Dental surgeons who place implants with optical guidance need a navigation cart. It is a wheeled cabinet with a monitor and a stereo camera head on a boom that an assistant sets by hand over the patient. It is shared between rooms, rolled through doorways several times a day, and wiped down between patients, so nothing may dangle along the boom. The head must stay where it is let go.

The maker is a medium-sized medical equipment builder. It has its own machining, sheet-metal and assembly shops, and regional suppliers for castings, forgings, extrusions, mouldings, printed parts, welding, finishing and electronics.

| Need | Target or limit |
|---|---|
| Volume | 300 a year |
| Doorway, boom parked | 900 mm wide, 2,000 mm high |
| Front of base, between chair and side unit | at most 600 mm wide, wheels trailing |
| Mass | at most 75 kg |
| Camera axis ahead of base | at least 850 mm |
| Camera face above floor, looking down | 1,450 to 1,650 mm |
| Camera working distance | 750 mm |
| Hand force at the head | at most 30 N |
| Stability, IEC 60601-1 | push of 15 % of weight at 1.5 m; 10° slope parked, 5° in use; a "no pushing" sign where the push is not borne |
| Gaps at moving joints | under 8 mm or over 25 mm |
| Push or pull at the cart's grip | 200 N |
| Keyboard shelf | 50 N |
| Monitor (given) | 24 inch, 545 × 340 mm, VESA 100 |
| Supply | 230 V, 150 W |
| Build cost | at most €9,000 with electronics; tooling written off in the first year |

**Design reasoning**

**What the numbers ask**

Two demands pull against each other: a head far out over the patient, and a base narrow enough to stand beside the chair. The push test sets the footprint. A push of 15 % of the weight at 1,500 mm needs the centre of mass 0.15 × 1,500 = 225 mm inside every wheel line. Ballast doesn't help, because the push grows with the weight.

**A boom that folds**

A single link would have to be about 1,070 mm long to put the camera 850 mm ahead of the base. Raised 60° from a shoulder at 1,532 mm, it would top 2,400 mm; left level, it would stick out in front through every door. I use two 500 mm links with a vertical elbow hinge between them. From the swivel axis the head's axis lies 85 + 500 + 240 + 500 + 85 = 1,410 mm out. Parked, the first link rises 30° and the second folds back beside it, so the top is at 1,532 + 250 + 45 = 1,827 mm.

Each link is a parallelogram: a rounded rectangular tube with a square rod 28 mm above its pivots. The outer knuckle therefore stays upright at every lift, and the assistant aims the head only once.

**Holding the head up without motors or counterweights**

In a parallelogram, everything beyond the link acts as if it hung at its end. For the first link that is, with half its own weight, about 8.4 kg × 9.81 × 0.5 m = 41 N m, for the second about 23 N m. A counterweight on a 250 mm tail would weigh 41 / (9.81 × 0.25) = 17 kg, all of it at head height. A gas spring inside each tube does the same work: about 1,770 N on a 23 mm lever gives 41 N m. An eccentric cam under the root pivot shifts that lever between 20 and 26 mm, which takes up spring tolerance.

Balance is never exact, so friction holds the rest. Phenolic washers under disc springs give 3.6 N m at each lift, against about 1 N m of balance error. The same set holds the head's tilt, which asks about 2.2 N m. Spring-loaded pads rub on the boom swivel's spindle and, at the elbow, on the underside of the inner half's lower finger. The parked boom asks 4 N m of the swivel on a 10° slope, but straight out on a 5° slope it can ask 93 × sin 5° = 8 N m. A single pad, pressed with 500 N at a friction of 0.3, gives 3 N m; with some 4 N m of drag in the bushes that makes 7, and the boom could swing. So four pads grip the spindle, two from each side: 4 × 500 × 0.3 × 0.02 = 12 N m before the bushes' drag. At the parked head, 0.17 m from the swivel's axis, that takes over 12 / 0.17 = 71 N, against 30 allowed. The boom must therefore be unfolded before it is swung, which the buyer has yet to accept. At the elbow one pad gives 500 × 0.3 × 0.025 = 3.8 N m, enough for 33 × sin 5° = 2.9. Parked on 10° the forearm can ask 5.7, so unless the bushes' drag proves to hold the rest, a second pad must go in.

**Joints that carry the overhang**

Straight out, head, second link and first link (about 3, 3.5 and 4.5 kg at 1.41, 1.06 and 0.35 m) bend the swivel with some 93 N m. Its two bushes sit 77 mm apart, so each takes 93 / 0.077 = 1,210 N, or 1.7 MPa on 40 × 18 mm. Polymer bushes carry that dry. The elbow sees about 33 N m over 36.5 mm: 900 N, 1.9 MPa on 30 × 16 mm.

The spindles are hollow, since the leads must pass inside. Stops limit the boom to 45° each side of forward, because a boom straight out to the side would load the base across its narrow direction.

**Four wheels, unequally spaced**

The front castor stems stand 464 mm apart, which keeps the front feet to 534 mm. With the rear stems also at ±232 mm, the arm would be 232 − 6 − 32 = 194 mm, after a 6 mm offset of the centre of mass and the castors' 32 mm trail. That fails the 225. Widening all four to ±263 mm would only just do: 596 mm over the front feet against 600, and no reserve in the push. So only the rear castors move out, on cranked aluminium outriggers, to ±321 mm. The wheel line beside the centre of mass then lies at 277 mm and runs 9.3° aslant: (277 − 6) × cos 9.3° − 32 = 235 mm.

The cabinet's floor is a 12 mm steel plate of about 23 kg. It is chassis and low ballast in one, so no separate frame is needed. Computer and transformer sit on its right, against the monitor on the left.

**Column, cabinet and monitor**

The column is one aluminium extrusion, 125 × 70 mm. Its front track takes the boom mount, its rear track the keyboard tray and a side slot the monitor arm; leads run up its middle. A welded steel mast would need brackets for each of these. Four M8 screws, 50 mm apart fore and aft, hold it down against about 104 N m from the boom, roughly 1.0 kN on each loaded screw.

The cabinet is 2 mm aluminium sheet, cut, bent and powder coated. The push grip's screws pass through the top cover into posts on the base plate, so the thin sheet needn't carry the 200 N. The monitor hangs on a bent 32 × 2 mm steel tube: about 5 kg at 250 mm is 12 N m, or 9 MPa.

**Where the tooling money goes**

With tooling written off in a year, I take a small mould at about €5,000. A part used once per cart would carry €17 of that; the knuckle's trim halves, eight per cart, carry €2 each. So trims, cuffs and feet are moulded in ABS, while the lids and caps are printed in PA12 and painted. The head's shell is formed over a single tool. Knuckles, lift brackets and fork are milled from 6061: castings would need a tool for each shape, and their bores would still be machined.

**Keeping the cameras' aim**

Both cameras, 244 mm apart, sit on one 8 mm milled bar, toed in by atan(122 / 750) = 9.2° to meet at 750 mm. Two dowels fix each camera and two more the bar. The handle's yoke passes under the bar to the head's boss, so a pull on the handle doesn't load the bar.

**Leads and bought parts**

Two coaxial camera leads and one lamp lead run through column, spindles and tubes, with a service coil at each swivel. Each comes in three lengths that plug together under the lids at shoulder and wrist, so head or boom can come off without drawing leads out of the links. Castors, gas springs, cameras, lenses, computer, monitor, isolation transformer and medical supply are bought. Computer, monitor and control board draw 80 + 35 + 17 = 132 W at 24 V.

**Building and servicing a loaded spring**

The gas spring goes in slack. An 8 mm pin through tube and rod locks the link in its parked angle, then a jack screw loads the spring. The pin bears about 40.7 / 0.028 = 1,450 N. It goes back in before head or forearm comes off; otherwise the spring would throw the link up. In use it rests in the tube under a cuff. Base, column and electrics are built first, then cabinet, monitor, boom and head.

**Check against the brief**

- Doorway: met. 1,827 of 2,000 mm high; about 795 mm wide parked, 876 mm with a rear castor turned outward, of 900.
- Front of base: met, 534 of 600 mm.
- Mass: not shown yet. 59 kg specified; a sum of the pieces comes nearer 68 kg, only 7 under the limit, so the specification must be corrected and the first cart weighed.
- Reach and height: met. At 1,650 mm both links rise 22°, and the camera axis is still about 945 mm ahead of the feet.
- Working distance: met, 750 mm.
- Hand force: missed with the boom folded or the head turned, otherwise to be tested. Lift (3.6 + 1.0) / 0.5 = 9 N, tilt (3.6 + 2.2) / 0.229 = 25 N, before gas-spring friction; the swivel with the boom unfolded, (12 + 4) / 1.41 = 11 N straight out. With the head turned 90°, the handle's end lies only 0.154 m off the tilt axis: 5.8 / 0.154 = 38 N, so the handle must reach further.
- Push, parked: to be tested. The arm is 235 mm sideways and 289 − 16 − 32 = 241 mm rearward, against 225. Outriggers 20 mm shorter, splayed 15° instead of 20°, would leave 229 and 228 mm, a margin under 2 % and too thin for estimated masses. As built, the centre of mass may lie 10 mm off the estimate sideways and 16 mm rearward. It is measured on the first cart; if it lies further off, the outriggers must reach further before release, and the 900 mm doorway leaves 24 mm for that.
- Push, boom out: missed. In the worst pose about 49 N tips the cart, against at least 87 N. It carries the "no pushing" sign and is moved parked.
- Slopes: to be tested. Parked atan(235 / 640) = 20.2°; worst pose in use about 10°.
- Gaps: met at the lift joints (5 mm at most) and with the elbow bent back (over 25 mm). Met between the head's shell and its hub and fork: the hub's stem keeps them at least 26 mm apart, where one 10 mm shorter would leave about 20 mm at the fork. Missed where the head tilts back under the forearm, which can nip a finger: the stops allow 70°, but at about 40° the shell's end has risen some 94 mm above the tilt axis and meets the level forearm. Before release the stops of the head's swivel and tilt must end that movement while over 25 mm are left, and the parked pose be worked out again; the model's stops don't do this. Met as the monitor pans: it turns 35° each way and stays about 39 mm from the column and further from the tray, where 45° would bring it within an estimated 10 to 14 mm of both; with the arm's 60° it still turns through 130°. Missed behind it: its back stands 30 − 13 = 17 mm from the pan block, and tilting closes that to about 8, so a cover must shut this gap before release. Missed at the elbow, which can nip a finger: folded to its stop, the knuckles close to about 8 mm. Before release the elbow's hinge must move 10 mm further off each link's line (8 + 2 × 10 = 28 mm), on knuckles lengthened to keep their slanted ends clear of the lift brackets' screws. That thins the roots of the hinge's fingers and brings the lead hole into a side wall, so both halves and the parked width have to be worked out again. The model doesn't have this hinge.
- Grip: to be tested. The posts see about 29 MPa.
- Shelf: met. 50 N at the 190 mm edge gives 117 MPa even if only the 54 mm over its nut works, against about 190.
- Monitor: met, VESA 100.
- Supply: probably missed. 132 W of load against 150 W; at the usual 90 % for such a supply and 95 % for the transformer, the mains gives 132 / 0.9 / 0.95 = 154 W. A thriftier computer or supply must be found, and the input measured.
- Cost: not costed; quotes must be summed against the €9,000 before release. Printed lids, milled knuckles and the plate that doubles as ballast serve it.
- Wiping down: no lead dangles along the boom. Alcohol can craze the acrylic window and the ABS, so both must be tried with the clinics' disinfectants, and replaced if they suffer.

One more trade-off: the screen can't be read from the keyboard tray, so keyboard and mouse are wireless and are carried round to it.

design.py (build123d, millimetres) builds the pieces and their assembly, and ends with product, the parts list, where each made piece names the folder of its shop programs. Its other words: bodies: what moves as one, the first standing still; joins: how the copies of a body hold; joints: a tree, each at 0 in the pose drawn; stops: copies that meet at the end of a range; loops: pins that close a linkage; cables: drawn only; order: each copy with the way it comes from, and how far; show: about six seconds of the product at work; carries: the load of its use; yearly: how many are made in a year; spec: the ratings, loads, sizes and flows of such a product; tools: tool points with their payload. Part 1 of 5:

FILE: design.py
"""Dental navigation cart: cabinet on castors, column, monitor arm, counterbalanced boom and stereo camera head."""

import functools
import math
from collections import namedtuple

from build123d import *


# ---------------------------------------------------------------- sizes

# Pose, in degrees: headings about the upright, lifts and tilts from level
BOOM_HEADING, UPPER_LIFT, ELBOW_FOLD, FORE_LIFT, HEAD_SWIVEL, HEAD_TILT = -134, 30, 172, -14, -112, 51
ARM_HEADING, MONITOR_TILT, CASTOR_HEADING = -52, 18, -53
FORWARD = -90

# Ranges, in degrees from the straight and level boom
SWIVEL_SWING, UPPER_MID, LIFT_SWING = 45, 20, 40  # the swivel's stops keep the cart from tipping sideways
ELBOW_RANGE = (-45, 175)  # bent back to its stop, the elbow's faces stay over 25 apart, so that they crush no finger
HEAD_SWING, TILT_SWING, TURN_SWING = 150, 70, 135
ARM_RANGE, PAN_SWING, MONITOR_RANGE = (-110, -50), 35, (-16, 19)  # at every pan and tilt, monitor and speaker stay over 25 from tray and column, so that they crush no finger

# Base and castors
BASE_Z, BASE_T = 207, 12
FLOOR = BASE_Z + BASE_T
FOOT_X, FOOT_Y, FOOT_W, FOOT_TOP, FOOT_KNEE, FOOT_WALL = 211, 236, 112, 85, 25, 2.5
FOOT_SPACER, FOOT_HOLE, SPACER_D = 21, (-14, -14), 30
CASTOR_X, CASTOR_Y, CASTOR_H, WHEEL_D, WHEEL_W, TRAIL = FOOT_X + FOOT_SPACER, FOOT_Y + FOOT_SPACER, 155, 125, 32, 32
FOOT_H = BASE_Z - CASTOR_H
# the rear castors stand on outriggers, splayed back from the x axis; lengths along one count from its castor's stem
OUTRIGGER_SPLAY, OUTRIGGER_BOLTS, OUTRIGGER_PAD, OUTRIGGER_CRANK = 20, (-135, -95), (-147, -83), (-60, -22)
OUTRIGGER_W, OUTRIGGER_T, OUTRIGGER_TIP_T, OUTRIGGER_PLAY, RIB_W, RIB_H, RIB_PLAY = 28, 28, 24, 0.8, 12, 4, 0.4
REAR_FOOT_W, REAR_FOOT_HEEL, REAR_FOOT_BROW, REAR_FOOT_TOE, REAR_FOOT_HOLE = 60, -175, -55, 22, (-159, 0)
VENT_PITCH, VENT_W, VENTS = 20, 10, [((-30, -53), 15, 36), ((-140, -150), 6, 100)]  # air slots in the base: middle, number and length
DRAIN_L = 60

# Cabinet
HALF_W, HALF_D, WAIST_HALF, WAIST_Y = 256, 280, 212, 65
SHEET, BEND_R, FLANGE, SKIRT_Z = 2, 3, 28, 182
FRONT_LIP, LIP_GAP, REAR_LIP, LIP_SCREW_X, LIP_SCREW_Z = 12, 0.5, 24, (-225, -90, 90, 225), 504  # the top cover's ends turn down over the panels
ROOF = [(-HALF_D - SHEET - LIP_GAP, 395), (-135, 445), (-55, 452), (172, 452), (218, 492), (HALF_D + SHEET, 521)]
DECK = ROOF[2][1]
CLEAT_Y, CLEAT_W, CLEAT_LEG, CLEAT_HOLE = -235, 24, 25, 16
SEAL_W, SEAL_H = 9, 5  # the collar round the column
RECESS_HALF, RECESS_Y = 64, 238
FRONT_SCREW_Z, REAR_SCREW_Z, SILL_SCREW_Y = (250, 360), (260, 470), (-150, 0, 150)
POSTS, POST_D = [(122, 45), (-122, 45), (0, 140)], 16  # two take knobs, the third a screw, so that opening needs a tool
GRIP_X, GRIP_Y, GRIP_Z, GRIP_D, GRIP_END_D, CHEEK_T, CHEEK_R, CHEEK_SCREW_Y = 88, -70, 42, 22, 20, 24, 16, (-20, 14)
GRIP_POSTS = [(s * GRIP_X, y) for s in (1, -1) for y in CHEEK_SCREW_Y]  # tie the grip to the base

# Electrics in the cabinet
COMPUTER, COMPUTER_AT, COMPUTER_HOLES, SOCKET_ROWS = (260, 180, 85), (75, -165), (280, 130), (30, 56)
TRANSFORMER_D, TRANSFORMER_H, TRANSFORMER_AT = 125, 60, (163, 172)  # on the right, with the computer, against the monitor's weight
SUPPLY, SUPPLY_AT, SUPPLY_HOLE_PITCH = (97, 159, 38), (0, 48), 78
CONTROL, CONTROL_AT, CONTROL_HOLES, CONTROL_STAND = (100, 70), (-150, 150), (90, 60), 10
BOARD_T = 1.6
FAN_X, FAN_Z, FAN_W, FAN_T, FAN_HOLES, FILTER_T = 160, 430, 80, 25, 71.5, 6
INLET_X, SWITCH_X, EARTH_X, MAINS_Z, INLET_HOLES = -195, -135, -95, 280, 40
PORTS_Z, USB_X, NETWORK_X, BUTTON_X, PORT_CUT, PORT_DEPTH = 330, (110, 140), 170, 210, (15, 20), 28  # the cut-out takes a keystone module
PANEL_EARTH_Z, FRONT_EARTH_X, SIDE_EARTH_Y, TOP_EARTH, TOOTHED_T, TERMINAL_T = 300, -150, -30, (-160, 100), 0.5, 0.8
# where the base takes the earth leads of rear, front, right and left panel, top cover, supply, inlet and column, and the heading of each terminal
BASE_EARTHS = [(EARTH_X, 245, 90), (FRONT_EARTH_X, -235, -90), (185, SIDE_EARTH_Y, 0), (-185, SIDE_EARTH_Y, 180), (-165, 30, 90), (64, -22, 90), (-190, 205, 90), (-40, 146, 180)]
MAINS_D, MAINS_CLIP_Z, COLUMN_TAP_X = 6.4, 335, 41  # sheathed cable H05VV-F 2 x 0.75, clipped to the column's front
HARNESS_D, LEADS_D, CLIP_WALL, CLIP_W, HARNESS_CLIP, LEAD_CLIP = 4.8, 10.5, 1.2, 10, (-72, 125), (94, 125)
WALL_PLUG_R, WALL_PLUG_AT = 18, (-345, 470)
CONTROL_PLUGS = {"supply": (36, -14), "lamps": (36, 12), "dimmer": (0, -25), "left fan": (-14, 25), "right fan": (12, 25)}

# Column
COLUMN_W, COLUMN_D, COLUMN_R, COLUMN_WALL, COLUMN_Y, COLUMN_TOP = 125, 70, 14, 2, 200, 1575
COLUMN_FRONT, COLUMN_BACK = COLUMN_Y - COLUMN_D / 2, COLUMN_Y + COLUMN_D / 2
TRACK_MOUTH, TRACK_W, TRACK_LIP, TRACK_DEPTH, TRACK_COVER_INSET = 55, 67, 4, 11, 0.5
SLOT_MOUTH, SLOT_W, SLOT_LIP, SLOT_DEPTH = 8.2, 16.5, 3, 10.5  # takes standard slot 8 T-nuts
PORT_X, PORT_Y, PORT_R, COLUMN_FACE = 52.5, 25, 6.5, 3.5  # screw ports, and the wall beside the tracks
SLIDE_W, SLIDE_T, SLIDE_L, ACCESS_D = 66, 6, 140, 12
CAP_T, CABLE_HOLE_D, CABLE_IN_Z, MONITOR_OUT_Z = 6, 20, 265, 1332

# Keyboard tray
TRAY_W, TRAY_D, TRAY_T, TRAY_Z, TRAY_APRON, TRAY_LIP, TRAY_BEND_R = 400, 190, 3, 1055, 62, 16, 4
TRAY_SCREWS = [(x, TRAY_Z - z) for x in (-18, 18) for z in (20, 48)]
KEYBOARD, KEYBOARD_AT, MOUSE_AT = (300, 125, 14), (45, 335), (-155, 335)

# Boom
BOOM_Y, BOOM_Z, LINK, NECK, ELBOW, ELBOW_OFFSET, DROP = 100, 1532, 500, 85, 120, 37, 135
KNUCKLE_W, KNUCKLE_H, KNUCKLE_WALL, EDGE_R, LID_T, LID_RECESS = 66, 90, 3, 4, 5, 2.5
KNUCKLE_TOP = KNUCKLE_H / 2 - LID_T
FLANGE_FRONT, FLANGE_BACK, ROOM_FRONT, ROOM_R = -46, -52, -61, 8.5
FLANGE_SCREWS = [(y, z) for y in (-24, 24) for z in (-32, 32)]
LID_SCREWS = [((FLANGE_BACK + ROOM_FRONT) / 2, y) for y in (-10, 10)]
PILOT_D, CABLE_BORE, SLEEVE_L, SMALL_GROMMET = 20, 10, 35, 12
TUBE_W, TUBE_H, TUBE_R, TUBE_SIDE, TUBE_WALL, TUBE_CUT = 58, 78, 20, 4, 2, 43
PLUG_D, PLUG_L, PLUG_X, PLUG_Z = 5, 24, (-72, -82, -92), 32  # the harness parts under each neck's lid

# Covers of the lift joints: a cuff on the tube slides between the lip and the inner shield of the knuckle's trim
COVER_WALL, COVER_GAP, COVER_SEAM, COVER_DRAFT = 2, 0.7, 0.1, 0.8
CUFF_W, CUFF_END, CUFF_R, CUFF_WRAP, CUFF_SCREW_X = TUBE_W + 2 * COVER_WALL, 80, KNUCKLE_H / 2, 125, 51
TRIM_CROWN, TRIM_LIP_X, TRIM_SCREW_X, SHIELD_ARC = 4.5, -22, -30, (90, 140)

# Lift pivots, parallelogram and gas spring
PIVOT_D, PIVOT_BUSH_D, PIVOT_BUSH_L, PIVOT_FLANGE_T, PIVOT_SEAT, PIVOT_PLAY, SIDE_PLAY = 12, 14, 7, 1, 8, 0.03, 0.3
WASHER_D, WASHER_T, PLATE_T, DISC_T, PIVOT_CAP_D, PIVOT_CAP_T = 26, 1.5, 1, 1, 25, 2.5
SHIM_D, SHIM_T, CAP_TAKE_UP, CAP_LOCK_Y, CAP_LOCK_L = 18, SIDE_PLAY, 0.7, 19, 6
TONGUE_HALF, TONGUE_SLOT, TONGUE_FLOOR, TONGUE_NECK, BOSS_R, THROAT_R = 14, 12, -14, 9.5, 12, 5.5
BOSS_HALF = TUBE_W / 2 - TUBE_SIDE - PIVOT_FLANGE_T - SIDE_PLAY
CRANK, PIN_D, PIN_EAR_R, ROD_T, ROD_H, ROD_EYE_R = 28, 8, 9.5, 10, 10, 9
ROD_PIN_D = PIN_D - PIVOT_PLAY  # runs in a wrapped bush ISO 3547, so the play comes off the pin
STOP_D, STOP_L, STOP_R, STOP_SEAT, NOSE_R, HORN_R, NOSE_HALF = 5, 20, 16.5, 12, 13, 19, 17.5
CAM_AT, CAM_THROW, CAM_D, CAM_HEAD_D, CAM_END_D, CAM_EAR_R, CAM_KEY, CAM_KEY_DEPTH = (5, -23), 3, 16, 22.5, 9.5, 15, 8, 6
EYE_AT = (CAM_AT[0] - CAM_THROW, CAM_AT[1])  # the cam in the middle of its range
ANCHOR_X, ANCHOR_Z, TRUNNION_D, JACK_L, STRUT_D, STRUT_L, STRUT_SOCKET = LINK - 67, -6, 20, 80, 16, 130, 14
UPPER_SPRING, FORE_SPRING = (14, 28), (10, 22)  # rod and body
SPRING_BODY, SPRING_ROD, SPRING_EYE, SPRING_EYE_R, SPRING_STUD, SPRING_SHOULDER = 130, 190, 30, 12.5, 12, 182
TRUNNION_BORE, TRUNNION_BORE_L = 14, 18
LOCK_D, LOCK_L, LOCK_PLAY, LOCK_DROP, LOCK_LUG_R, LOCK_REST_X, LOCK_REST_Z = 8, TUBE_W - 1, 0.1, 3, 7.5, LINK - 54, -20

# Swivels
MOUNT_R, MOUNT_H, MOUNT_GAP, MOUNT_CAP_H = 35, 95, 2, 45
MOUNT_TOP = BOOM_Z - KNUCKLE_H / 2 - MOUNT_GAP
MOUNT_SHOULDER = BOOM_Y - COLUMN_FRONT
MOUNT_BACK = MOUNT_SHOULDER - TRACK_LIP + 0.5  # short of the slide, so that the screws clamp the track's lips
MOUNT_SCREWS = [(y, z) for y in (-21, 21) for z in (-12, 12 - MOUNT_H)]
MOUNT_CAP_SCREWS = [(-44, -26), (-44, 26)]
BOOM_OUT_Z = MOUNT_TOP - MOUNT_H - 27
BIG_D, BIG_BUSH_D, BIG_BORE, SMALL_D, SMALL_BUSH_D, SMALL_BORE = 40, 44, 29, 30, 34, 22
NECK_FLOOR, WRIST_FLOOR, COLLAR, END_PLAY = -13, -25, 3, 0.3
SWIVEL_STOP_R, SWIVEL_STOP_D, SWIVEL_STOP_L, HEAD_STOP_R, GROOVE_DEPTH = 29.5, 6, 24, 24, 4.5
SWIVEL_STOP_WAY, WRIST_COLLAR_D, DOG_D, DOG_L, DOG_SCREW_L = 30, 42, 4, 3, 20
BRAKE_D, BRAKE_PAD_L, BRAKE_STACK, BRAKE_SCREW_L, ELBOW_BRAKE_R = 10, 6, 2, 10, 25
HINGE_R, HINGE_CLEAR, HINGE_CUT, HINGE_WAY, HINGE_COLLAR_D = 30, 33, 38, -30, 33
HINGE_STOP_R, HINGE_STOP_D, HINGE_STOP_L = 23.5, 8, 16
INNER_FINGERS, OUTER_GAPS = ((-27, -9.5), (9.5, 27)), ((-28, -8.5), (8.5, 28))
WINDOW_Z, CHANNEL_Z = -18, 30.5

# Drop fork and tilt hub
FORK_D, FORK_W, FORK_DEPTH, FORK_CHEEK, FORK_ROOT, FORK_SHOULDER = 57.5, TUBE_W, 58, TUBE_SIDE, 42, 48
FORK_TOP = DROP - KNUCKLE_H / 2 - MOUNT_GAP - END_PLAY
HUB_R, HUB_STEM_D, HUB_BORE, RETAINER_R, RETAINER_T, TURN_STOP_R, WAVE_H = 22, 42, 14, 21, 3, 26, 2
TILT_KNOB_D, TILT_KNOB_L, KNOB_NECK_D, KNOB_NECK_L, KNOB_WELL_D = 30, 22, 20, 6, 19
STUB_TOP, STUB_THREAD_FROM, STUB_PITCH, KNOB_BACK_OFF = 16, 2.5, 1, 0.4

# Camera head; heights from its face
FACE, HEAD_L, HEAD_W, HEAD_R, HEAD_DRAFT, HEAD_EDGE_R, SHELL_WALL = 122, 380, 235, 46, 5, 28, 2.5  # the tilt axis lies so high that the shell stays over 25 from hub and fork; tilted back under the forearm, it can still meet wrist and forearm
SADDLE, HUMP, HUMP_X, BROW, SADDLE_HOLE = 72, 106, 125, 94, 46
BEZEL_T, BEZEL_LIP, BEZEL_BEAD, BEZEL_RIM, BEZEL_SEAM = 8, 12, 2, 22, 0.4
WINDOW_T, WINDOW_INSET, LEDGE_T, WINDOW_STAND, SPREADER_T, BOSS_STAND = 2, 4, 4, 15, 1.5, 25
SPREADER_Z = WINDOW_T + LEDGE_T + WINDOW_STAND
BOSS_Z, BOSS_TOP, BOSS_L, BOSS_W = SPREADER_Z + SPREADER_T + BOSS_STAND, SADDLE - SHELL_WALL, 90, 44
LENS_X, WORKING_DISTANCE, HOOD_D, HOOD_BORE, HOOD_RIM = 122, 750, 44, 40, 48
HOOD_PROUD, HOOD_DEEP, GLASS_D, GLASS_T = 6, 19, 43, 2
TOE_IN = math.degrees(math.atan(LENS_X / WORKING_DISTANCE))
CAMERA_W, CAMERA_FROM, CAMERA_H, LENS_D, LENS_FROM, BAR_T = 44, 44, 32, 30, 10, 8
CAMERA_SCREWS = [(u, a) for u in (-12, 12) for a in (53, 63)]
CAMERA_DOWELS, CAMERA_DOWEL = [(0, 49.5), (0, 66.5)], (3, 10)
BAR_SCREWS, BAR_DOWELS, BAR_DOWEL = [(-30, 53), (30, 53), (30, 63)], [(-22, 63), (22, 58)], (4, 12)
BOSS_FEET = [(x, y) for x in (-39, 39) for y in (-13, 13)]
SHELL_SCREWS = [(-30, 0), (30, 0)]
BEZEL_SCREWS = [(x, y) for x in (-120, 0, 120) for y in (-102, 102)]
LED_BOARD, LED_FROM, LED_NOTCH = (152, 190), 8, (40, 44)
LED_PLUG_Y = 9
LED_SCREWS = [(x, y) for x in (20, 148) for y in (-72, 72)]
SPREADER_L, SPREADER_W, HEAD_CLIP, LAMP_LEAD_Y = 332, 214, (0, -44), -76
RAIL_X, RAIL_Z, RAIL_H, RAIL_T, RAIL_HALF, RAIL_TIP, RAIL_BEND, RAIL_BEND_R = 214, 50, 20, 3, 98, 44, 30, 12
RAIL_POST_Y, RAIL_POST_D, YOKE_T = 48, 14, 10
YOKE_SCREWS = [(y, z) for y in (-6, 6) for z in (52, 64)]

# Monitor and its arm
SOCKET_X, SOCKET_Y, SOCKET_Z, SOCKET_H, SOCKET_R = -158, 164, 1315, 115, 25
SOCKET_FOOT, SOCKET_SCREW_Z, KNOB_Z, KNOB_HEADING = 8, (-18, -97), -34, -40
ARM_D, ARM_WALL, ARM_BEND_R, ARM_ANGLE = 32, 2, 64, 45
ARM_BUSH_D, ARM_BUSH_L, ARM_PLAY, ARM_RELIEF_D, ARM_RELIEF_L = 36, 20, 0.45, 33, 10
ARM_TOP, ARM_SLOPE, ARM_BOTTOM, ARM_PIN, PIN_RECESS = 124, 160, 68, 8, 6
ARM_REACH = 2 * ARM_BEND_R * (1 - math.cos(math.radians(ARM_ANGLE))) + ARM_SLOPE * math.sin(math.radians(ARM_ANGLE))
ARM_DROP = ARM_TOP + 2 * ARM_BEND_R * math.sin(math.radians(ARM_ANGLE)) + ARM_SLOPE * math.cos(math.radians(ARM_ANGLE)) + ARM_BOTTOM
PAN_Z, TILT_X, TILT_STOP_R, EAR_R, EAR_T = (-21, 35), 44, 17, 26, 3
VESA, MONITOR_BACK = 100, 30  # VESA 100 x 100, four M4
MONITOR_W, MONITOR_H, MONITOR_T, MONITOR_RIM, SPEAKER_W = 545, 340, 45, 3, 330

# On the diameter: play of a journal; oversize of a spindle or bush, of the grip bar and of a rubber grommet; undersize of a dowel's hole
RUNNING, PRESS, GRIP_PRESS, SQUEEZE, DOWEL_FIT = 0.05, 0.08, 0.06, 0.5, 0.02
PITCH = {3: 0.5, 4: 0.7, 5: 0.8, 6: 1, 8: 1.25, 12: 1.75}
CLEAR = {3: 3.4, 4: 4.5, 5: 5.5, 6: 6.6, 8: 9, 12: 13.5}
SIDES = (1, -1)
X, Y, Z = Vector(1, 0, 0), Vector(0, 1, 0), Vector(0, 0, 1)
UPWARD = (Align.CENTER, Align.CENTER, Align.MIN)
DOWNWARD = (Align.CENTER, Align.CENTER, Align.MAX)


# ---------------------------------------------------------------- sketch and hole helpers

def polar(radius, degrees, about=(0, 0)):
    return about[0] + radius * math.cos(math.radians(degrees)), about[1] + radius * math.sin(math.radians(degrees))


def outline(corners):
    """A flat face through corners (x, y), or (x, y, r) where one is rounded."""
    points, turns = [Vector(c[0], c[1]) for c in corners], []
    for k, (corner, p) in enumerate(zip(corners, points)):
        if len(corner) == 2:
            turns.append((p, p))
            continue
        r, a, b = corner[2], (points[k - 1] - p).normalized(), (points[(k + 1) % len(points)] - p).normalized()
        half = math.radians(a.get_angle(b)) / 2
        turns.append((p + a * (r / math.tan(half)), p + (a + b).normalized() * (r / math.sin(half) - r), p + b * (r / math.tan(half))))
    edges = []
    for turn, following in zip(turns, turns[1:] + turns[:1]):
        if len(turn) == 3:
            edges.append(Edge.make_three_point_arc(*turn))
        if (following[0] - turn[-1]).length > 1e-6:
            edges.append(Edge.make_line(turn[-1], following[0]))
    return Face(Wire(edges))


def beside(points, gap):
    """The polyline that runs gap to the left of points."""
    ways = [(Vector(b[:2]) - Vector(a[:2])).normalized() for a, b in zip(points, points[1:])]
    lefts = [Z.cross(w) for w in ways]
    shifts = [(a + b) * (gap / (1 + a.dot(b))) for a, b in zip(lefts[:1] + lefts, lefts + lefts[-1:])]
    return [(p[0] + s.X, p[1] + s.Y) for p, s in zip(points, shifts)]


def strip(points, thickness, radius):
    """The section of a bent sheet that lies to the left of points, with this inside radius."""
    far = beside(points, thickness)
    lefts = [(Vector(b) - Vector(a)).cross(Vector(c) - Vector(b)).Z > 0 for a, b, c in zip(points, points[1:], points[2:])]
    near = [points[0], *((*p, radius + thickness * left) for p, left in zip(points[1:], lefts)), points[-1]]
    far = [far[0], *((*p, radius + thickness * (not left)) for p, left in zip(far[1:], lefts)), far[-1]]
    return outline(near + far[::-1])


def both_sides(half):
    """Corners at y > 0, followed by their mirror images."""
    return half + [(c[0], -c[1], *c[2:]) for c in half[::-1] if c[1]]


def left_and_right(half):
    """Corners on one side of x = 0, followed by their mirror images."""
    return [*half, *((-c[0], *c[1:]) for c in half[::-1])]


def flank(radius, degrees, pin):
    """A point on the face that a pin meets at that angle; the face lies on the pin's anticlockwise side if pin > 0."""
    return polar(pin / 2, degrees + 90, polar(radius, degrees))


def nose(swing, middle=180):
    """The notched nose, from its upper horn to its lower, in which a stop pin swings so far each way from the middle."""
    upper, lower = ([(*flank(r, middle - s * swing, -s * STOP_D), blend) for r, blend in ((HORN_R, 1), (NOSE_R, 3.2))] for s in SIDES)
    return [*upper, (*polar(NOSE_R / math.cos(math.radians(swing)), middle), NOSE_R - 0.9 / math.tan(math.radians(swing))), *lower[::-1]]


def around(middle, upper):
    """Corners at y > 0, the middle ones, and the mirror images of the first."""
    return [*upper, *middle, *both_sides(upper)[len(upper):]]


def stop_groove(radius, start, end, pin, about=(0, 0)):
    """An arc groove whose ends stop a pin at the two angles."""
    slack = math.degrees(0.5 / radius)
    with BuildSketch() as groove:
        SlotArc(Edge.make_circle(radius, Plane(origin=about), start + slack, end - slack), pin + 1)
    return groove.sketch


def pin_sweep(start, end, reach=45):
    """The two sectors that a cross pin sweeps between the angles."""
    with BuildSketch() as sweep:
        for turn in (0, 180):
            a, b = start + turn, end + turn
            add(outline([flank(0, a, -STOP_D), flank(reach, a, -STOP_D), polar(2 * reach, (a + b) / 2), flank(reach, b, STOP_D), flank(0, b, STOP_D), polar(-5, (a + b) / 2)]))
    return sweep.sketch


# kind: drill, tap, ream or bore. Depth counts from at; sink is the mouth of a 90 degree countersink or lead-in.
Bore = namedtuple("Bore", "kind at along d depth through sink")


def drilled(at, along, d, depth, through=True, sink=0):
    return Bore("drill", Vector(at), along, d, depth, through, sink)


def sunk(at, along, thread, depth):
    return drilled(at, along, CLEAR[thread], depth, sink=round(2.24 * thread, 2))


def tapped(at, along, thread, depth, through=False):
    return Bore("tap", Vector(at), along, thread, depth, through, 0)


def reamed(at, along, d, depth, through=True):
    return Bore("ream", Vector(at), along, d, depth, through, d + 0.6)


def dowelled(at, along, d, depth, through=False):
    return reamed(at, along, d, depth, through)._replace(d=d - DOWEL_FIT)


def bored(at, along, d, depth, through=True):
    return Bore("bore", Vector(at), along, d, depth, through, d + 1)


def core(hole):
    """Diameter and depth of the drill that goes before a tap or a reamer."""
    if hole.kind == "tap":
        return hole.d - PITCH[hole.d], hole.depth + 3 * PITCH[hole.d] * (not hole.through)
    return round(2 * hole.d) / 2 - (0.15 if hole.d < 10 else 0.25), hole.depth + (not hole.through)


def cut_holes(holes):
    """Cuts a table of holes into the part being built."""
    cutters = []
    for hole in holes:
        past = 0.6 * hole.through
        steps = [(hole.sink / 2, -0.6), (hole.sink / 2, 0), (hole.d / 2, (hole.sink - hole.d) / 2)] if hole.sink else [(hole.d / 2, -0.6 * hole.through)]
        steps.append((hole.d / 2, hole.depth + past))
        if hole.kind in ("tap", "ream") and not hole.through:
            d, depth = core(hole)
            steps += [(d / 2, hole.depth), (d / 2, depth)]
        section = Face(Wire.make_polygon([(r, 0, z) for r, z in [(0, steps[0][1]), *steps, (0, steps[-1][1])]]))
        cutters.append(Solid.revolve(section, 360, Axis.Z).moved(Plane(origin=hole.at, z_dir=hole.along).location))
    add(cutters, mode=Mode.SUBTRACT)


def seat(hole, above=0):
    """The place of a screw in this hole, its head so far above the mouth."""
    return Plane(origin=hole.at - hole.along * above, z_dir=-hole.along).location


def turned(profile, holes=()):
    """A piece revolved about z from its half section (radius, z)."""
    with BuildPart() as part:
        with BuildSketch(Plane.XZ):
            add(outline(profile))
        revolve(axis=Axis.Z)
        if holes:
            cut_holes(holes)
    return part.part


def grid(width, depth, about=(0, 0)):
    return [(about[0] + a * width / 2, about[1] + b * depth / 2) for a in SIDES for b in SIDES]


# ---------------------------------------------------------------- base

SIDE_LINE = [(HALF_W, -HALF_D), (WAIST_HALF, WAIST_Y), (HALF_W, HALF_D)]


def wall(y, side=1, inset=0):
    """The point of a side panel's outer face at y, moved in by inset, and the way in."""
    a, b = (Vector(p) for p in (SIDE_LINE[:2] if y < WAIST_Y else SIDE_LINE[1:]))
    inward, p = Z.cross((b - a).normalized()), a + (b - a) * ((y - a.Y) / (b.Y - a.Y))
    p += inward * inset
    return Vector(side * p.X, p.Y), Vector(side * inward.X, inward.Y)


def wall_holes(y, levels, side, inset, d):
    at, inward = wall(y, side, inset)
    return [drilled(at + Z * z, inward, d, SHEET) for z in levels]


CORNERS = [(a, b) for b in (-1, 1) for a in (-1, 1)]
FRONT_CORNERS, REAR_CORNERS = CORNERS[:2], CORNERS[2:]
OUTRIGGERS = [Pos(a * CASTOR_X, b * CASTOR_Y, CASTOR_H) * Rot(0, 0, 90 - a * (90 - OUTRIGGER_SPLAY)) * Pos(-OUTRIGGER_BOLTS[1], 0, 0) for a, b in REAR_CORNERS]
RIB_X = sum(OUTRIGGER_PAD) / 2
COLUMN_PORTS = grid(2 * PORT_X, 2 * PORT_Y)
BASE_CASTOR_HOLES = [drilled((a * CASTOR_X, b * CASTOR_Y, FLOOR), -Z, CLEAR[12], BASE_T) for a, b in FRONT_CORNERS]
BASE_OUTRIGGER_HOLES = [tapped((p * Pos(x, 0, FOOT_H)).position, Z, 8, BASE_T, True) for p in OUTRIGGERS for x in OUTRIGGER_BOLTS]
BASE_COLUMN_HOLES = [drilled((x, COLUMN_Y + y, BASE_Z), Z, CLEAR[8], BASE_T) for x, y in COLUMN_PORTS]
BASE_POST_HOLES = [drilled((x, y, BASE_Z), Z, CLEAR[6], BASE_T) for x, y in POSTS + GRIP_POSTS]
BASE_SUPPLY_HOLES = [drilled((SUPPLY_AT[0], SUPPLY_AT[1] + s * SUPPLY_HOLE_PITCH / 2, BASE_Z), Z, CLEAR[4], BASE_T) for s in SIDES]
BASE_COMPUTER_HOLES = [tapped((x, y, FLOOR), -Z, 5, BASE_T, True) for x, y in grid(*COMPUTER_HOLES, COMPUTER_AT)]
BASE_BOARD_HOLES = [tapped((x, y, FLOOR), -Z, 3, BASE_T, True) for x, y in grid(*CONTROL_HOLES, CONTROL_AT)]
BASE_TRANSFORMER_HOLE = tapped((*TRANSFORMER_AT, FLOOR), -Z, 8, BASE_T, True)
BASE_EARTH_HOLES = [tapped((x, y, FLOOR), -Z, 4, BASE_T, True) for x, y, _ in BASE_EARTHS]
BASE_CLIP_HOLES = [tapped((x, y, FLOOR), -Z, 3, BASE_T, True) for x, y in (HARNESS_CLIP, LEAD_CLIP)]
BASE_SILL_HOLES = [tapped(wall(y, s, SHEET)[0] + Z * (BASE_Z + BASE_T / 2), wall(y, s)[1], 4, 10) for s in SIDES for y in SILL_SCREW_Y]
FOOT_PLACES = [Pos(a * FOOT_X, b * FOOT_Y, CASTOR_H) * Rot(0, 0, math.degrees(math.atan2(b, a)) - 45) for a, b in FRONT_CORNERS]
BASE_FOOT_HOLES = [tapped((p * Pos(*hole, FOOT_H)).position, Z, 4, BASE_T, True) for places, hole in ((FOOT_PLACES, FOOT_HOLE), (OUTRIGGERS, REAR_FOOT_HOLE)) for p in places]
BASE_JIG_HOLES = [*BASE_COLUMN_HOLES, *BASE_POST_HOLES, *BASE_SUPPLY_HOLES, *BASE_COMPUTER_HOLES, *BASE_BOARD_HOLES, *BASE_CLIP_HOLES, BASE_TRANSFORMER_HOLE,
                  *BASE_EARTH_HOLES, *BASE_FOOT_HOLES, *BASE_OUTRIGGER_HOLES, *BASE_SILL_HOLES]


def make_base_plate():
    """Steel floor of the cabinet and ballast of the cart."""
    _, waist, _ = beside(SIDE_LINE, SHEET)
    front, rear = wall(FLANGE + 6 - HALF_D, 1, SHEET)[0], wall(HALF_D - 1, 1, SHEET)[0]
    half = [(240, SHEET + 1 - HALF_D, 4), (front.X, front.Y, 4), (*waist, BEND_R + SHEET), (rear.X, rear.Y, 4)]
    with BuildPart() as part:
        with BuildSketch(Plane.XY.offset(BASE_Z)):
            add(outline(left_and_right(half)))
            for middle, count, length in VENTS:
                with Locations(middle), GridLocations(VENT_PITCH, 0, count, 1):
                    SlotOverall(length, VENT_W, rotation=90, mode=Mode.SUBTRACT)
            with Locations((0, COLUMN_FRONT + TRACK_DEPTH / 2), (0, COLUMN_BACK + SEAL_W)):  # drains, under the front track and the collar's rear edge
                SlotOverall(DRAIN_L, VENT_W, mode=Mode.SUBTRACT)
            with Locations([p * Pos(RIB_X, 0, -CASTOR_H) for p in OUTRIGGERS]):  # for the outriggers' ribs
                RectangleRounded(RIB_W + RIB_PLAY, OUTRIGGER_W + OUTRIGGER_PLAY, 0.5, mode=Mode.SUBTRACT)
        extrude(amount=BASE_T)
        cut_holes(BASE_CASTOR_HOLES + BASE_JIG_HOLES)
    return part.part


def foot_body(inset):
    """The foot's outside, or with the wall as inset its hollow. The two inner sides slope in above the knee."""
    out, slope = FOOT_W / 2 - inset, FOOT_W / 2 - FOOT_TOP
    levels = [(0, -out, out, 30), (FOOT_KNEE - 0.4 * inset, 1 - out, out - 1, 29), (FOOT_H - inset, slope + 0.4 * inset, out - 2, 28)]
    with BuildPart() as body:
        for z, low, high, r in levels:
            with BuildSketch(Plane.XY.offset(z)):
                add(outline([(low, low, 14 - inset), (high, low, r - inset), (high, high, r - inset), (low, high, r - inset)]))
        loft(ruled=True)
        fillet(body.edges().group_by(Axis.Z)[-1], FOOT_WALL + 1 - inset)
    return body.part


def foot_openings():
    with BuildPart() as pins:
        with Locations((FOOT_SPACER, FOOT_SPACER, FOOT_H - FOOT_WALL)):
            Cylinder(SPACER_D / 2 + 0.3, FOOT_WALL, align=UPWARD)
        with Locations((*FOOT_HOLE, FOOT_H - FOOT_WALL)):
            Cylinder(CLEAR[4] / 2, FOOT_WALL, align=UPWARD)
    return pins.part


def make_foot():
    with BuildPart() as part:
        add(foot_body(0))
        add([foot_body(FOOT_WALL), foot_openings()], mode=Mode.SUBTRACT)
    return part.part


SPACER_PROFILE = [(6, 0), (SPACER_D / 2 - 0.5, 0), (SPACER_D / 2, 0.5), (SPACER_D / 2, FOOT_H - 0.5), (SPACER_D / 2 - 0.5, FOOT_H), (6, FOOT_H)]


def make_castor_spacer():
    """Tapped M12 right through, for the castor's stem and the bolt from above."""
    return turned(SPACER_PROFILE)


OUTRIGGER_BOLT_HOLES = [drilled((x, 0, FOOT_H - OUTRIGGER_T), Z, CLEAR[8], OUTRIGGER_T) for x in OUTRIGGER_BOLTS]
OUTRIGGER_STEM_HOLE = tapped((0, 0, 0), Z, 12, 32, True)


def make_outrigger():
    """A cranked bar that carries a rear castor outside the cabinet. A rib on its pad locates it in the base, and its sloping back bears the rear foot."""
    (heel, edge), tip, under, back = OUTRIGGER_PAD, OUTRIGGER_W / 2, FOOT_H - OUTRIGGER_T, FOOT_H - FOOT_WALL - COVER_GAP
    rib = left_and_right([(RIB_W / 2, 0), (RIB_W / 2, RIB_H - 1), (RIB_W / 2 - 1, RIB_H)])
    with BuildPart() as part:
        with BuildSketch(Plane.XZ):
            add(outline([(heel, under, 1), (OUTRIGGER_CRANK[0], under, 12), (OUTRIGGER_CRANK[1], 0, 6), (tip, 0, 1), (tip, OUTRIGGER_TIP_T, 1), (REAR_FOOT_BROW, back, 6),
                         (edge, back), (edge, FOOT_H, 1), *((RIB_X + x, FOOT_H + z) for x, z in rib), (heel, FOOT_H, 1)]))
        extrude(amount=OUTRIGGER_W / 2, both=True)
        cut_holes([*OUTRIGGER_BOLT_HOLES, OUTRIGGER_STEM_HOLE])
    return part.part


def rear_foot_body(inset):
    """The rear foot's outside, or with the wall as inset its hollow. Its top slopes down from the brow to the toe."""
    heel, brow, toe = beside([(REAR_FOOT_HEEL - 1, FOOT_H), (REAR_FOOT_BROW, FOOT_H), (REAR_FOOT_TOE, FOOT_KNEE)], -inset)
    with BuildPart() as body:
        for z, draft in ((0, inset), (FOOT_H + 1, inset + 2)):
            half = REAR_FOOT_W / 2 - draft
            with BuildSketch(Plane.XY.offset(z)):
                add(outline(both_sides([(REAR_FOOT_TOE - draft, half, half - 2), (REAR_FOOT_HEEL + draft, half, 14 - draft)])))
        loft(ruled=True)
        with BuildSketch(Plane.XZ):
            add(outline([(heel[0], 0), (toe[0], 0), toe, (*brow, 20 - inset), heel]))
        extrude(amount=REAR_FOOT_W, both=True, mode=Mode.INTERSECT)
        fillet([e for e in body.edges() if min((e @ 0).Z, (e @ 1).Z) > 1], FOOT_WALL + 1.5 - inset)
    return body.part


def rear_foot_openings():
    with BuildPart() as pins:
        with BuildSketch(Plane.XY.offset(FOOT_H - FOOT_WALL)):
            with Locations((RIB_X, 0)):
                RectangleRounded(OUTRIGGER_PAD[1] - OUTRIGGER_PAD[0] + OUTRIGGER_PLAY, OUTRIGGER_W + OUTRIGGER_PLAY, 0.5)
            with Locations(REAR_FOOT_HOLE):
                Circle(CLEAR[4] / 2)
        extrude(amount=FOOT_WALL)
    return pins.part


def make_rear_foot():
    """Covers an outrigger, whose pad passes through it to the base."""
    with BuildPart() as part:
        add(rear_foot_body(0))
        add([rear_foot_body(FOOT_WALL), rear_foot_openings()], mode=Mode.SUBTRACT)
    return part.part


def make_castor_stem():
    return turned([(0, -30), (7.9, -30), (7.9, -24), (5.9, -24), (5.9, -8), (20, -8), (20, -2), (18, 0), (6, 0), (6, 19), (5, 20), (0, 20)])


def make_castor_fork():
    axle = WHEEL_D / 2 - CASTOR_H
    with BuildPart() as part:
        with BuildSketch(Plane.XZ):
            add(outline([(-26, -8.1, 6), (-26, -36, 20), (TRAIL - 8, axle - 22, 14), (TRAIL + 26, axle - 4, 14), (TRAIL + 32, -44, 20), (36, -8.1, 30)]))
        extrude(amount=WHEEL_W / 2 + 8, both=True)
        with Locations((TRAIL, 0, axle)):
            Cylinder(WHEEL_D / 2 + 3, WHEEL_W + 2, rotation=(90, 0, 0), mode=Mode.SUBTRACT)
            Cylinder(5, WHEEL_W + 20, rotation=(90, 0, 0))
        with BuildSketch(Plane.XZ):  # brake pedal
            add(strip([(TRAIL + 8, -26), (TRAIL + 52, -36), (TRAIL + 76, -34)], 6, 10))
        extrude(amount=19, both=True)
        add(turned([(0, -30.1), (8, -30.1), (8, -23.9), (6, -23.9), (6, -8), (0, -8)]), mode=Mode.SUBTRACT)
    return part.part


def make_castor_wheel():
    r, w = WHEEL_D / 2, WHEEL_W / 2
    return turned(both_sides([(5.1, w + 0.7), (13, w + 0.7), (16, w - 4), (r - 18, w - 4), (r - 15, w), (r, w, 9)]))


# ---------------------------------------------------------------- cabinet

FRONT_SCREW_Y, REAR_SCREW_Y = 18 - HALF_D, HALF_D - 18
FRONT_TOP, REAR_TOP = ROOF[0][1] - SHEET, ROOF[-1][1] - SHEET - 6
COVER_LINE = [(ROOF[-1][0], ROOF[-1][1] - REAR_LIP), *ROOF[::-1], (ROOF[0][0], ROOF[0][1] - FRONT_LIP)]
FRONT_NUT_HOLES = [h for s in SIDES for h in wall_holes(FRONT_SCREW_Y, FRONT_SCREW_Z, s, SHEET, 5.4)]
REAR_NUT_HOLES = [h for s in SIDES for h in wall_holes(REAR_SCREW_Y, REAR_SCREW_Z, s, SHEET, 5.4)] + [drilled((x, HALF_D, LIP_SCREW_Z), -Y, 5.4, SHEET) for x in LIP_SCREW_X]
REAR_STUD, FRONT_STUD = drilled((EARTH_X, HALF_D, MAINS_Z), -Y, 4, SHEET), drilled((FRONT_EARTH_X, -HALF_D, PANEL_EARTH_Z), Y, 4, SHEET)
RIGHT_STUD, LEFT_STUD = (wall_holes(SIDE_EARTH_Y, [PANEL_EARTH_Z], s, 0, 4)[0] for s in SIDES)
TOP_STUD = drilled((*TOP_EARTH, DECK), -Z, 4, SHEET)
EARTH_STUDS = [REAR_STUD, FRONT_STUD, RIGHT_STUD, LEFT_STUD, TOP_STUD]  # flush under the paint outside; inside, a pad round each is masked and stays bare


def skirt(half, foot):
    """Lower edge of a panel from its middle outward, notched over the foot."""
    return [(foot - FOOT_W / 2 - 1, SKIRT_Z), (foot + FOOT_W / 2 - FOOT_TOP - 1, BASE_Z + 0.5), (half, BASE_Z + 0.5)]


def end_corner(y):
    """Where an end panel's face at y meets its flange, and the flange's tip."""
    at, inward = wall(y, 1, SHEET)
    way = Z.cross(inward) * math.copysign(1, y)
    corner = at + way * ((y - at.Y) / way.Y)
    return tuple(corner)[:2], tuple(corner + way * FLANGE)[:2]


FRONT_LINE = left_and_right(end_corner(-HALF_D)[::-1])[::-1]
RIGHT_LINE = [tuple(wall(3 - HALF_D)[0])[:2], SIDE_LINE[1], tuple(wall(HALF_D - 3)[0])[:2]]
REAR_LINE = left_and_right([*end_corner(HALF_D)[::-1], (RECESS_HALF, HALF_D), (RECESS_HALF, RECESS_Y)])


def make_front_panel():
    edge = skirt(HALF_W, FOOT_X) + [(HALF_W, FRONT_TOP - 0.2)]
    with BuildPart() as part:
        with BuildSketch():
            add(strip(FRONT_LINE, SHEET, BEND_R))
        extrude(amount=FRONT_TOP)
        with BuildSketch(Plane.XZ):
            add(outline(left_and_right(edge)))
        extrude(amount=HALF_D + 1, mode=Mode.INTERSECT)
        cut_holes([*FRONT_NUT_HOLES, FRONT_STUD])
    return part.part


SLOPE_FOOT, SLOPE_HEAD = (Vector(0, *p) for p in beside(ROOF[:2], -SHEET))  # the underside of the cover's front slope
SLOPE_NORMAL = X.cross(SLOPE_HEAD - SLOPE_FOOT).normalized()
CLEAT_ANGLE = SLOPE_NORMAL.get_angle(wall(CLEAT_Y)[1])
CLEAT_LINE = [(CLEAT_LEG, 0), (0, 0), polar(CLEAT_LEG, -CLEAT_ANGLE)]
CLEAT_STUD_HOLE = drilled((CLEAT_HOLE, 0, 0), -Y, CLEAR[4], SHEET)
CLEAT_NUT_HOLE = drilled(polar(CLEAT_HOLE, -CLEAT_ANGLE), Vector(polar(1, 90 - CLEAT_ANGLE)), 5.4, SHEET)


def make_cover_cleat():
    """Ties a front corner of the top cover to the side panel."""
    with BuildPart() as part:
        with BuildSketch():
            add(strip(CLEAT_LINE, SHEET, BEND_R))
        extrude(amount=CLEAT_W / 2, both=True)
        cut_holes([CLEAT_STUD_HOLE, CLEAT_NUT_HOLE])
    return part.part


def cleat_place(side):
    """In the corner between the cover's front slope and a side panel, x pointing inward."""
    at, inward = wall(CLEAT_Y, side, SHEET)
    across = inward - SLOPE_NORMAL * inward.dot(SLOPE_NORMAL)
    return Plane(origin=at + Z * ((SLOPE_FOOT - at).dot(SLOPE_NORMAL) / SLOPE_NORMAL.Z), x_dir=across, z_dir=across.cross(SLOPE_NORMAL)).location


def over_cleats(hole, d):
    """The holes that meet this one of each cleat, in the sheet that lies on it."""
    mouths = [Plane(cleat_place(s) * seat(hole, SHEET)) for s in SIDES]
    return [drilled(mouth.origin, -mouth.z_dir, d, SHEET) for mouth in mouths]


CLEAT_STUDS, SIDE_CLEAT_HOLES = over_cleats(CLEAT_STUD_HOLE, 4), over_cleats(CLEAT_NUT_HOLE, CLEAR[4] + 0.5)


def side_holes(side):
    return [h for y, levels in [(FRONT_SCREW_Y, FRONT_SCREW_Z), (REAR_SCREW_Y, REAR_SCREW_Z), *((y, [BASE_Z + BASE_T / 2]) for y in SILL_SCREW_Y)] for h in wall_holes(y, levels, side, 0, CLEAR[4] + 0.5)]


def rear_skirt(half):
    """Lower edge of a side panel's rear half, notched where the rear foot passes under it."""
    side, (at, inward) = Plane(OUTRIGGERS[1] * Pos(0, -REAR_FOOT_W / 2 - 1, 0)), wall(CASTOR_Y, 1, SHEET)
    y = side.origin.Y + side.x_dir.Y * (at - side.origin).dot(inward) / side.x_dir.dot(inward)
    return [(y, SKIRT_Z), (y + 1, BASE_Z + 0.5), (half, BASE_Z + 0.5)]


def make_right_panel():
    edge = skirt(HALF_D + 5, FOOT_Y)
    with BuildPart() as part:
        with BuildSketch():
            add(strip(RIGHT_LINE, SHEET, BEND_R))
        extrude(amount=ROOF[-1][1])
        with BuildSketch(Plane.YZ):
            _, rear, *top, front, _ = beside(COVER_LINE, SHEET + 0.1)
            add(outline([(-y, z) for y, z in edge[::-1]] + rear_skirt(HALF_D + 5) + [(*rear, BEND_R), *((*p, 6) for p in top), (*front, BEND_R)]))
        extrude(amount=HALF_W + 1, mode=Mode.INTERSECT)
        cut_holes([*side_holes(1), SIDE_CLEAT_HOLES[0], RIGHT_STUD])
    return part.part


def make_left_panel():
    with BuildPart() as part:
        add(make_right_panel().mirror(Plane.YZ))
    return part.part


FAN_SCREW_HOLES = [drilled((x, HALF_D, z), -Y, CLEAR[4], SHEET) for s in SIDES for x, z in grid(FAN_HOLES, FAN_HOLES, (s * FAN_X, FAN_Z))]
INLET_SCREW_HOLES = [drilled((INLET_X + s * INLET_HOLES / 2, HALF_D, MAINS_Z), -Y, 4.2, SHEET) for s in SIDES]


def make_rear_panel():
    """Steps in behind the column."""
    low = REAR_TOP - 17
    with BuildPart() as part:
        with BuildSketch(Plane.XY.offset(FLOOR)):
            add(strip(REAR_LINE, SHEET, BEND_R))
        extrude(amount=REAR_TOP - FLOOR)
        with BuildSketch(Plane.YZ):
            add(outline([(RECESS_Y - 5, low), (RECESS_Y + 5, low), (HALF_D - 7, REAR_TOP - 2), (HALF_D - 7, REAR_TOP), (RECESS_Y - 5, REAR_TOP)]))
        extrude(amount=HALF_W, both=True, mode=Mode.SUBTRACT)
        with BuildSketch(Plane.XZ.offset(-HALF_D)):
            with Locations([(s * FAN_X, FAN_Z) for s in SIDES]):
                Circle(38)
            with Locations((INLET_X, MAINS_Z)):
                RectangleRounded(28.5, 32.5, 2)  # IEC 60320 C14 inlet with fuse drawer
            with Locations((SWITCH_X, MAINS_Z)):
                Rectangle(22.2, 30.2)
            with Locations([(x, PORTS_Z) for x in (*USB_X, NETWORK_X, BUTTON_X)]):
                Rectangle(*(size + 0.2 for size in PORT_CUT))
        extrude(amount=SHEET, mode=Mode.SUBTRACT)
        cut_holes(REAR_NUT_HOLES + FAN_SCREW_HOLES + INLET_SCREW_HOLES + [REAR_STUD])
    return part.part


TOP_POST_HOLES = [drilled((x, y, DECK), -Z, 7, SHEET) for x, y in POSTS]
TOP_CHEEK_HOLES = [drilled((x, y, DECK), -Z, 7, SHEET) for x, y in GRIP_POSTS]
TOP_LIP_HOLES = [drilled((x, HALF_D + SHEET, LIP_SCREW_Z), -Y, CLEAR[4] + 0.5, SHEET) for x in LIP_SCREW_X]

def make_top_cover():
    """Its lips stiffen it and shed liquid outside the panels. The rear ones are screwed to the rear panel, the front corners to the sides."""
    front, rear, past = wall(6 - HALF_D)[0], wall(HALF_D - 6)[0], HALF_D + 5
    half = [(front.X, -past), (front.X, front.Y), SIDE_LINE[1], (rear.X, rear.Y), (rear.X, past), (RECESS_HALF, past), (RECESS_HALF, COLUMN_FRONT - 1, COLUMN_R + 1)]
    with BuildPart() as part:
        with BuildSketch(Plane.YZ):
            add(strip(COVER_LINE, SHEET, BEND_R))
        extrude(amount=HALF_W + 1, both=True)
        with BuildSketch():
            add(outline(left_and_right(half)))
        extrude(amount=ROOF[-1][1], mode=Mode.INTERSECT)
        fillet([e for e in part.edges().filter_by(Axis.Y) if min(abs(e.center().Z - COVER_LINE[k][1]) for k in (0, -1)) < 0.01], 4)
        cut_holes([*TOP_POST_HOLES, *TOP_CHEEK_HOLES, *TOP_LIP_HOLES, *CLEAT_STUDS, TOP_STUD])
    return part.part


def bar_profile(d, length, chamfer=0.5):
    return [(0, 0), (d / 2 - chamfer, 0), (d / 2, chamfer), (d / 2, length - chamfer), (d / 2 - chamfer, length), (0, length)]


POST_L = DECK - SHEET - FLOOR
GRIP_L = 2 * GRIP_X + CHEEK_T


def post_holes(length):
    return [tapped((0, 0, 0), Z, 6, 15), tapped((0, 0, length), -Z, 6, 15)]


def make_cover_post():
    return turned(bar_profile(POST_D, POST_L), post_holes(POST_L))


GRIP_END = [(0, 0), (GRIP_END_D / 2 - 0.8, 0), ((GRIP_END_D + GRIP_PRESS) / 2, 0.8), ((GRIP_END_D + GRIP_PRESS) / 2, CHEEK_T), (GRIP_D / 2, CHEEK_T)]


def make_grip_bar():
    return turned(GRIP_END + [(r, GRIP_L - z) for r, z in GRIP_END[::-1]])


CHEEK_BAR_HOLES = [reamed((s * CHEEK_T / 2, GRIP_Y, GRIP_Z), -s * X, GRIP_END_D, CHEEK_T) for s in SIDES]
CHEEK_SCREW_HOLES = [sunk((0, y, GRIP_Z + CHEEK_R), -Z, 6, GRIP_Z + CHEEK_R) for y in CHEEK_SCREW_Y]


def make_grip_cheek():
    """Its screws pass through the top cover into posts that stand on the base."""
    with BuildPart() as part:
        with BuildSketch(Plane.YZ):
            add(outline([(-36, 0), (50, 0), (32, GRIP_Z + CHEEK_R, 14), (GRIP_Y - CHEEK_R, GRIP_Z + CHEEK_R, CHEEK_R), (GRIP_Y - CHEEK_R, GRIP_Z - CHEEK_R, CHEEK_R), (-36, GRIP_Z - CHEEK_R, 20)]))
        extrude(amount=CHEEK_T / 2, both=True)
        cut_holes([CHEEK_BAR_HOLES[0], *CHEEK_SCREW_HOLES])
        cut_holes(CHEEK_BAR_HOLES[1:])
    return part.part


# ---------------------------------------------------------------- column and tray

def column_outside(inset=0):
    """A wide track front and back, and a T-slot in each side."""
    w, d = COLUMN_W / 2, COLUMN_D / 2
    quarter = [(TRACK_W / 2, d - TRACK_DEPTH, 0.5), (TRACK_W / 2, d - TRACK_LIP), (TRACK_MOUTH / 2, d - TRACK_LIP, 0.5), (TRACK_MOUTH / 2, d, 1), (w, d, COLUMN_R),
               (w, SLOT_MOUTH / 2, 1), (w - SLOT_LIP, SLOT_MOUTH / 2, 0.5), (w - SLOT_LIP, SLOT_W / 2), (w - SLOT_DEPTH, SLOT_W / 2, 0.5)]
    corners = beside([(0, d - TRACK_DEPTH), *quarter, (w - SLOT_DEPTH, 0)], -inset)[1:-1]
    return outline(left_and_right(both_sides([(*p, *c[2:]) for p, c in zip(corners, quarter)])))


@functools.cache
def column_section():
    """Extrusion, with four screw ports and the cable way."""
    w, d, t = COLUMN_W / 2, COLUMN_D / 2, COLUMN_WALL
    floor, slot = d - TRACK_DEPTH, w - SLOT_DEPTH
    inside = [(TRACK_W / 2 + t, floor - t, 1), (TRACK_W / 2 + t, d - COLUMN_FACE, 1), (PORT_X - PORT_R, d - COLUMN_FACE, 1), (PORT_X - PORT_R, PORT_Y - PORT_R, 6),
              (w - t, PORT_Y - PORT_R, 1.5), (w - t, SLOT_W / 2 + t, 1.5), (slot - t, SLOT_W / 2 + t, 2)]
    with BuildSketch() as section:
        add(column_outside())
        add(outline(left_and_right(both_sides(inside))), mode=Mode.SUBTRACT)
        with Locations(COLUMN_PORTS):
            Circle((8 - PITCH[8]) / 2, mode=Mode.SUBTRACT)
    return section.sketch


COLUMN_FOOT_HOLES = [tapped((x, y, FLOOR), Z, 8, 26) for x, y in COLUMN_PORTS]
COLUMN_TOP_HOLES = [tapped((s * PORT_X, s * PORT_Y, COLUMN_TOP), -Z, 8, 16) for s in SIDES]
COLUMN_CABLE_HOLES = [
    *(drilled((s * COLUMN_W / 2, 0, CABLE_IN_Z), -s * X, CABLE_HOLE_D, SLOT_DEPTH + COLUMN_WALL) for s in SIDES),
    drilled((-COLUMN_W / 2, 0, MONITOR_OUT_Z), X, CABLE_HOLE_D, SLOT_DEPTH + COLUMN_WALL),
    drilled((0, TRACK_DEPTH - COLUMN_D / 2, BOOM_OUT_Z), Y, CABLE_HOLE_D, COLUMN_WALL)]
COLUMN_EARTH_HOLE = tapped((-COLUMN_TAP_X, -COLUMN_D / 2, PANEL_EARTH_Z), Y, 4, COLUMN_FACE, True)  # a pad round it is masked and stays bare
COLUMN_CLIP_HOLES = [tapped((s * COLUMN_TAP_X, -COLUMN_D / 2, MAINS_CLIP_Z), Y, 3, COLUMN_FACE, True) for s in (-1, 1)]
# the heads of the mount's screws sit in the front track's floor and carry the boom's weight; they go in through the rear track
COLUMN_HEAD_HOLES = [drilled((x, TRACK_DEPTH - COLUMN_D / 2, MOUNT_TOP + z), Y, 10.3, COLUMN_WALL) for x, z in MOUNT_SCREWS]
COLUMN_ACCESS_HOLES = [drilled((x, COLUMN_D / 2 - TRACK_DEPTH, MOUNT_TOP + z), -Y, ACCESS_D, COLUMN_WALL) for x, z in MOUNT_SCREWS]
COLUMN_HOLES = [*COLUMN_CABLE_HOLES, COLUMN_EARTH_HOLE, *COLUMN_CLIP_HOLES, *COLUMN_HEAD_HOLES, *COLUMN_ACCESS_HOLES, *COLUMN_FOOT_HOLES, *COLUMN_TOP_HOLES]


def make_column():
    with BuildPart() as part:
        with BuildSketch(Plane.XY.offset(FLOOR)):
            add(column_section())
        extrude(amount=COLUMN_TOP - FLOOR)
        cut_holes(COLUMN_HOLES)
    return part.part


def under_roof(rise):
    """What lies under the top cover's upper face about the column, raised so far."""
    deck, valley, ridge, rear = ((y, z + rise) for y, z in ROOF[2:])
    with BuildPart() as block:
        with BuildSketch(Plane.YZ):
            add(outline([(deck[0], FLOOR), (rear[0], FLOOR), rear, (*ridge, BEND_R + SHEET), (*valley, BEND_R), deck]))
        extrude(amount=COLUMN_W, both=True)
    return block.part


def make_column_collar():
    """Shuts the cover's notch. It grips the column, with tongues that plug the slots and the rear track, and is bedded on the cover in silicone."""
    with BuildPart() as part:
        with BuildSketch(Plane.XY.offset(DECK)):
            with Locations((0, COLUMN_Y)):
                RectangleRounded(COLUMN_W + 2 * SEAL_W, COLUMN_D + 2 * SEAL_W, COLUMN_R + SEAL_W)
                add(column_outside(SQUEEZE / 2), mode=Mode.SUBTRACT)
            with Locations((0, COLUMN_FRONT + TRACK_COVER_INSET + SQUEEZE / 2)):  # in front it bears on the track cover
                Rectangle(TRACK_W + 2, TRACK_DEPTH, align=(Align.CENTER, Align.MIN), mode=Mode.SUBTRACT)
        extrude(amount=ROOF[-1][1] - DECK)
        add(under_roof(SEAL_H), mode=Mode.INTERSECT)
        add(under_roof(0), mode=Mode.SUBTRACT)
    return part.part


COLUMN_CAP_HOLES = [sunk((h.at.X, h.at.Y, CAP_T + 1), -Z, 8, CAP_T + 1) for h in COLUMN_TOP_HOLES]


def make_column_cap():
    with BuildPart() as part:
        with BuildSketch():
            RectangleRounded(COLUMN_W, COLUMN_D, COLUMN_R)
        extrude(amount=CAP_T + 1)
        fillet(part.edges().group_by(Axis.Z)[-1], 3)
        with BuildSketch():
            RectangleRounded(2 * PORT_X - 24, COLUMN_D - 8, 5)
        extrude(amount=CAP_T - 2, mode=Mode.SUBTRACT)
        cut_holes(COLUMN_CAP_HOLES)
    return part.part


@functools.cache
def track_cover_section():
    """A hat section whose brim runs behind the track's lips, on two legs that reach its floor."""
    half = [(SLIDE_W / 2, TRACK_DEPTH - 0.3), (SLIDE_W / 2, TRACK_LIP + 0.3), (TRACK_MOUTH / 2 - 0.4, TRACK_LIP + 0.3), (TRACK_MOUTH / 2 - 0.4, TRACK_COVER_INSET)]
    return strip(left_and_right(half)[::-1], 1.5, 0.5)


SLIDE_FOOT = MOUNT_TOP - SLIDE_L


def make_track_cover():
    with BuildPart() as part:
        with BuildSketch(Plane.XY.offset(FLOOR)):
            add(track_cover_section())
        extrude(amount=SLIDE_FOOT - FLOOR)
    return part.part


SLIDE_MOUNT_HOLES = [drilled((y, SLIDE_T, MOUNT_TOP + z), -Y, CLEAR[6], SLIDE_T) for y, z in MOUNT_SCREWS]


def make_boom_slide():
    """Lies in the front track, whose lips are clamped between it and the mount."""
    with BuildPart() as part:
        with BuildSketch(Plane.XZ):
            with Locations((0, SLIDE_FOOT + SLIDE_L / 2)):
                RectangleRounded(SLIDE_W, SLIDE_L, 2)
            with Locations((0, BOOM_OUT_Z)):
                Circle(11, mode=Mode.SUBTRACT)
        extrude(amount=-SLIDE_T)
        cut_holes(SLIDE_MOUNT_HOLES)
    return part.part


TRAY_NUT_Z, TRAY_NUT_TONGUE = (TRAY_Z - 60, TRAY_Z - 8), TRACK_LIP - 0.3
TRAY_NUT_HOLES = [tapped((x, TRAY_NUT_TONGUE, z), -Y, 6, SLIDE_T + TRAY_NUT_TONGUE, True) for x, z in TRAY_SCREWS]
TRAY_LINE = [(TRAY_D, TRAY_Z + TRAY_LIP), (TRAY_D, TRAY_Z), (0, TRAY_Z), (0, TRAY_Z - TRAY_APRON)]
TRAY_HOLES = [drilled((x, TRAY_T, z), -Y, CLEAR[6], TRAY_T) for x, z in TRAY_SCREWS]


@functools.cache
def tray_nut_section():
    """Extrusion: a T whose tongue fills the track's mouth and backs the tray."""
    tongue = TRACK_MOUTH / 2 - 0.4
    return outline(left_and_right([(SLIDE_W / 2, -SLIDE_T, 1), (SLIDE_W / 2, 0, 0.5), (tongue, 0), (tongue, TRAY_NUT_TONGUE, 0.5)]))
